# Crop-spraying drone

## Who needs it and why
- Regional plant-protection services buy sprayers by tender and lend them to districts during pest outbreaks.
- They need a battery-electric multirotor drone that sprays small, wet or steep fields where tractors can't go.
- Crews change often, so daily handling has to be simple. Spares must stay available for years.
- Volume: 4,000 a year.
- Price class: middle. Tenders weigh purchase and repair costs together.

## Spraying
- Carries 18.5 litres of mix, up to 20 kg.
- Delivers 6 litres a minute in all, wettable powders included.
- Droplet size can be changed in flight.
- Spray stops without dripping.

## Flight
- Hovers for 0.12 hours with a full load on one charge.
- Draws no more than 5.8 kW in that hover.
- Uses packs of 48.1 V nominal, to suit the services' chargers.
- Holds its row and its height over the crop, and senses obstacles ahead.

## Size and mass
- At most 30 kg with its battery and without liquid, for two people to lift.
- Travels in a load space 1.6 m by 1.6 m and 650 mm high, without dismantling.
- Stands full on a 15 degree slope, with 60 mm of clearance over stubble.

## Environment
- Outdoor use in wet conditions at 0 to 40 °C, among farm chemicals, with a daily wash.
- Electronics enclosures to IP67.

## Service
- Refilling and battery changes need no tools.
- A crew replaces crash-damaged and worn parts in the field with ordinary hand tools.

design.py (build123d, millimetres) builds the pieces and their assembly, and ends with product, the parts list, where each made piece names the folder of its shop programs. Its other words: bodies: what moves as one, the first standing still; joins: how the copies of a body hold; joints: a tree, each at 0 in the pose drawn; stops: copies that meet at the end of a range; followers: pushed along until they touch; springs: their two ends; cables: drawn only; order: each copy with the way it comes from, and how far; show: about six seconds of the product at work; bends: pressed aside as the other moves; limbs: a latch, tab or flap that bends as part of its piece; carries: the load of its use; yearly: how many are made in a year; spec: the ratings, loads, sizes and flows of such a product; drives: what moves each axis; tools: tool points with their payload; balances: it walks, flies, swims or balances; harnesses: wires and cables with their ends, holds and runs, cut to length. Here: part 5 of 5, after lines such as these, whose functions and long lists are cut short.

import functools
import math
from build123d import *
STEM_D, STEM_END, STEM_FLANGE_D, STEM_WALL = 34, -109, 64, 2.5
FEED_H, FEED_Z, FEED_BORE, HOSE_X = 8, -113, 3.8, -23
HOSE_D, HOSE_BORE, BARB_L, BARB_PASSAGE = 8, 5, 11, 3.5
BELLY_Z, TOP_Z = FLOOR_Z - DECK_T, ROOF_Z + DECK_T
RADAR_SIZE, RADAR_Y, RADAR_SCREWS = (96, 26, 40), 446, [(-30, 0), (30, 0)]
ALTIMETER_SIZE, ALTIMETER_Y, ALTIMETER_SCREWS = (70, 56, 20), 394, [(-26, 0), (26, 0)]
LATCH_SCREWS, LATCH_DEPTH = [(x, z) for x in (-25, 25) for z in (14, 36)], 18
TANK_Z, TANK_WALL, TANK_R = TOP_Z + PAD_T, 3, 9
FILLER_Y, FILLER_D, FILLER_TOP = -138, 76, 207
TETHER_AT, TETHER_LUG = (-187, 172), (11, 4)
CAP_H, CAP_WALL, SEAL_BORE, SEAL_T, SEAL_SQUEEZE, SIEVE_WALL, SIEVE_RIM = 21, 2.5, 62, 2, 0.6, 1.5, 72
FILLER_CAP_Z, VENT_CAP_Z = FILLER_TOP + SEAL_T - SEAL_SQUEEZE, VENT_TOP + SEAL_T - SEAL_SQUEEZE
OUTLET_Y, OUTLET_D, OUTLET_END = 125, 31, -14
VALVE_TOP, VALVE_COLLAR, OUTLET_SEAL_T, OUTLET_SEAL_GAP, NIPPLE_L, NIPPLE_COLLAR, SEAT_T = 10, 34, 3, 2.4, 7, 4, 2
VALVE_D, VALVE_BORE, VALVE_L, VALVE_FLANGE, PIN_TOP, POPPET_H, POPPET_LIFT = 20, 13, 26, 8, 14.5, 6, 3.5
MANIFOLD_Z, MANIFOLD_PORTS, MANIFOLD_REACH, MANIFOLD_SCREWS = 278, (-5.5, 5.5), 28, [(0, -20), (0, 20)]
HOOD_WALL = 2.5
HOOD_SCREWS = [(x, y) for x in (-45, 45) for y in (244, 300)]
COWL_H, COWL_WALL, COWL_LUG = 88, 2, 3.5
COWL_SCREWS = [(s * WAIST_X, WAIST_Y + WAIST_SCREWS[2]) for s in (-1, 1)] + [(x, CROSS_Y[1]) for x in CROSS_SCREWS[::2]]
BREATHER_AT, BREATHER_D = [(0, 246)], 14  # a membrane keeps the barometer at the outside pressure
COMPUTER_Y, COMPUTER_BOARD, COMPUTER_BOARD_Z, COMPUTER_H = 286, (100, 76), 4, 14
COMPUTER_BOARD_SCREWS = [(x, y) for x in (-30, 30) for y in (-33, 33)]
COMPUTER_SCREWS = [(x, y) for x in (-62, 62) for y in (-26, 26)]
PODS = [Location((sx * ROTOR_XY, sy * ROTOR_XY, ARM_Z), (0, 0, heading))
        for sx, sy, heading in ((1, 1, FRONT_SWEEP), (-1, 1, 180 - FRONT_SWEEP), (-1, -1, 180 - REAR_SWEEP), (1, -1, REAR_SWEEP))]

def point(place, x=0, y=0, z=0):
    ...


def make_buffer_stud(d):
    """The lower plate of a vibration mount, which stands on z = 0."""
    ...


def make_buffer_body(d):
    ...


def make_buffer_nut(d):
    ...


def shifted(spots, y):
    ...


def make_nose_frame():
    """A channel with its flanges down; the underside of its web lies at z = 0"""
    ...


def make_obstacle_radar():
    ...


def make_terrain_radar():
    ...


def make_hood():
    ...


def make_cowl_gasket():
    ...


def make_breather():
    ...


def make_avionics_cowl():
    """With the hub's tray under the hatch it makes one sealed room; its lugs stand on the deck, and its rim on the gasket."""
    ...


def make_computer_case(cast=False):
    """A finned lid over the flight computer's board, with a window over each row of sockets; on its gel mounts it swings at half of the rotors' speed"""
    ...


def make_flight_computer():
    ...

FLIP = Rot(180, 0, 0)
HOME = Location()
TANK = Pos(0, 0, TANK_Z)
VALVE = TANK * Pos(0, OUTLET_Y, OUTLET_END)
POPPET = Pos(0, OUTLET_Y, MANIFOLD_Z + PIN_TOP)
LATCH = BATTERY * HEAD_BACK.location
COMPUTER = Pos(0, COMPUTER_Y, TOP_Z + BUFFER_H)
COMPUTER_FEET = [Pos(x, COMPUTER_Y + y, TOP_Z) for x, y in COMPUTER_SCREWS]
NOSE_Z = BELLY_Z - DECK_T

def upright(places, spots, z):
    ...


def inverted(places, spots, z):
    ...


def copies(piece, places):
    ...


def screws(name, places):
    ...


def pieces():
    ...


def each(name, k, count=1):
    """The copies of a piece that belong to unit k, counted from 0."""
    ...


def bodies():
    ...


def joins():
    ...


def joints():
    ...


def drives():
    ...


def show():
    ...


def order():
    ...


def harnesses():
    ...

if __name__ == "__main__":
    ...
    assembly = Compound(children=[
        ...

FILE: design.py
        *copies(make_buffer_stud(3), COMPUTER_FEET),  # Gel mount stud
        *copies(make_buffer_body(3), COMPUTER_FEET),  # Gel mount body
        *copies(make_buffer_nut(3), COMPUTER_FEET),  # Gel mount top
        COMPUTER * make_computer_case(),  # Computer case-1
        COMPUTER * Pos(0, 0, COMPUTER_BOARD_Z) * make_flight_computer(),  # Flight computer-1
        *screws("Board screw", inverted([COMPUTER], COMPUTER_BOARD_SCREWS, COMPUTER_BOARD_Z)),  # Board screw
        *screws("Case screw", upright([COMPUTER], COMPUTER_SCREWS, 3)),  # Case screw
        Pos(0, 0, NOSE_Z) * make_nose_frame(),  # Nose frame-1
        Pos(0, RADAR_Y, BELLY_Z) * make_obstacle_radar(),  # Obstacle radar-1
        Pos(0, ALTIMETER_Y, NOSE_Z) * FLIP * make_terrain_radar(),  # Terrain radar-1
        *screws("Radar screw", inverted([HOME], shifted(RADAR_SCREWS, RADAR_Y), NOSE_Z) + upright([HOME], shifted(ALTIMETER_SCREWS, ALTIMETER_Y), BELLY_Z)),  # Radar screw
        Pos(0, 0, TOP_Z) * make_avionics_cowl(),  # Avionics cowl-1
        Pos(0, 0, TOP_Z) * make_cowl_gasket(),  # Cowl gasket-1
        Pos(*BREATHER_AT[0], TOP_Z + COWL_H) * make_breather(),  # Breather-1
        *screws("Cowl screw", upright([HOME], COWL_SCREWS, TOP_Z + COWL_LUG)),  # Cowl screw
        Pos(0, 0, TOP_Z) * make_hood(),  # Hood-1
        *screws("Hood screw", upright([HOME], HOOD_SCREWS, TOP_Z + COWL_H + HOOD_WALL)),  # Hood screw
    ])

product = {
    "name": "Agricultural spraying quadcopter drone",
    "yearly": 4000,
    "pieces": pieces(),
    "bodies": bodies(),
    "joins": joins(),
    "joints": joints(),
    "limbs": [{"name": "latch", "of": "Battery latch-1", "box": [[-12, -12, LATCH_DEPTH - 3], [12, 33, LATCH_DEPTH + 3]],
               "at": point(LATCH, 0, 33, LATCH_DEPTH - 1.25), "axis": [1, 0, 0], "range": [0, 4]}],
    "stops": [{"joint": "battery", "at": 0, "between": ["Battery head-1", "Battery guide-1"]}],
    "followers": [{"joint": "tank valve", "between": ["Valve poppet-1", "Manifold-1"], "toward": -1}],
    "springs": [{"copy": "Valve spring-1", "from": ["tank", point(VALVE, z=VALVE_TOP - NIPPLE_L)], "to": ["poppet", point(POPPET, z=POPPET_H)]}],
    "bends": [[catch, "Tank-1"] for catch in each("Tank catch", 0, 2)],
    "drives": drives(),
    "tools": [{"on": "Tank-1", "at": [0, 0, TANK_Z], "payload_kg": 20}],
    "carries": [{"on": ["Tank-1"], "newtons": 200}],
    "balances": True,  # it flies
    "harnesses": harnesses(),
    "cables": [{"d": 1.2, "finish": "stainless steel", "through": [["tank", point(TANK, 2, *TETHER_AT), [-1, 0, 0]], ["tank", point(TANK, -42, -172, FILLER_TOP), [0, 0.5, 1]],
                                                                   ["filler cap", point(TANK, -2, FILLER_Y, FILLER_CAP_Z + CAP_WALL + 1), [1, 0.5, -0.2]]]}],
    "order": order(),
    "show": show(),
    "spec": {"grams": 26000,
             "ip": 67,
             "volts": 48.1, "watts": 5800, "run_hours": 0.12, "use": "outdoor, wet", "rpm": 2900,
             "flows": [{"of": "water", "bar": 0.5, "in": point(VALVE, z=VALVE_TOP + BARB_L), "out": [MANIFOLD_REACH - 2, OUTLET_Y + MANIFOLD_PORTS[0], MANIFOLD_Z]},
                       {"of": "water", "bar": 0.5, "in": point(PODS[0], HOSE_X, 0, STEM_END + BARB_L - 2), "out": point(PODS[0], -8, 0, FEED_Z)}]},
}
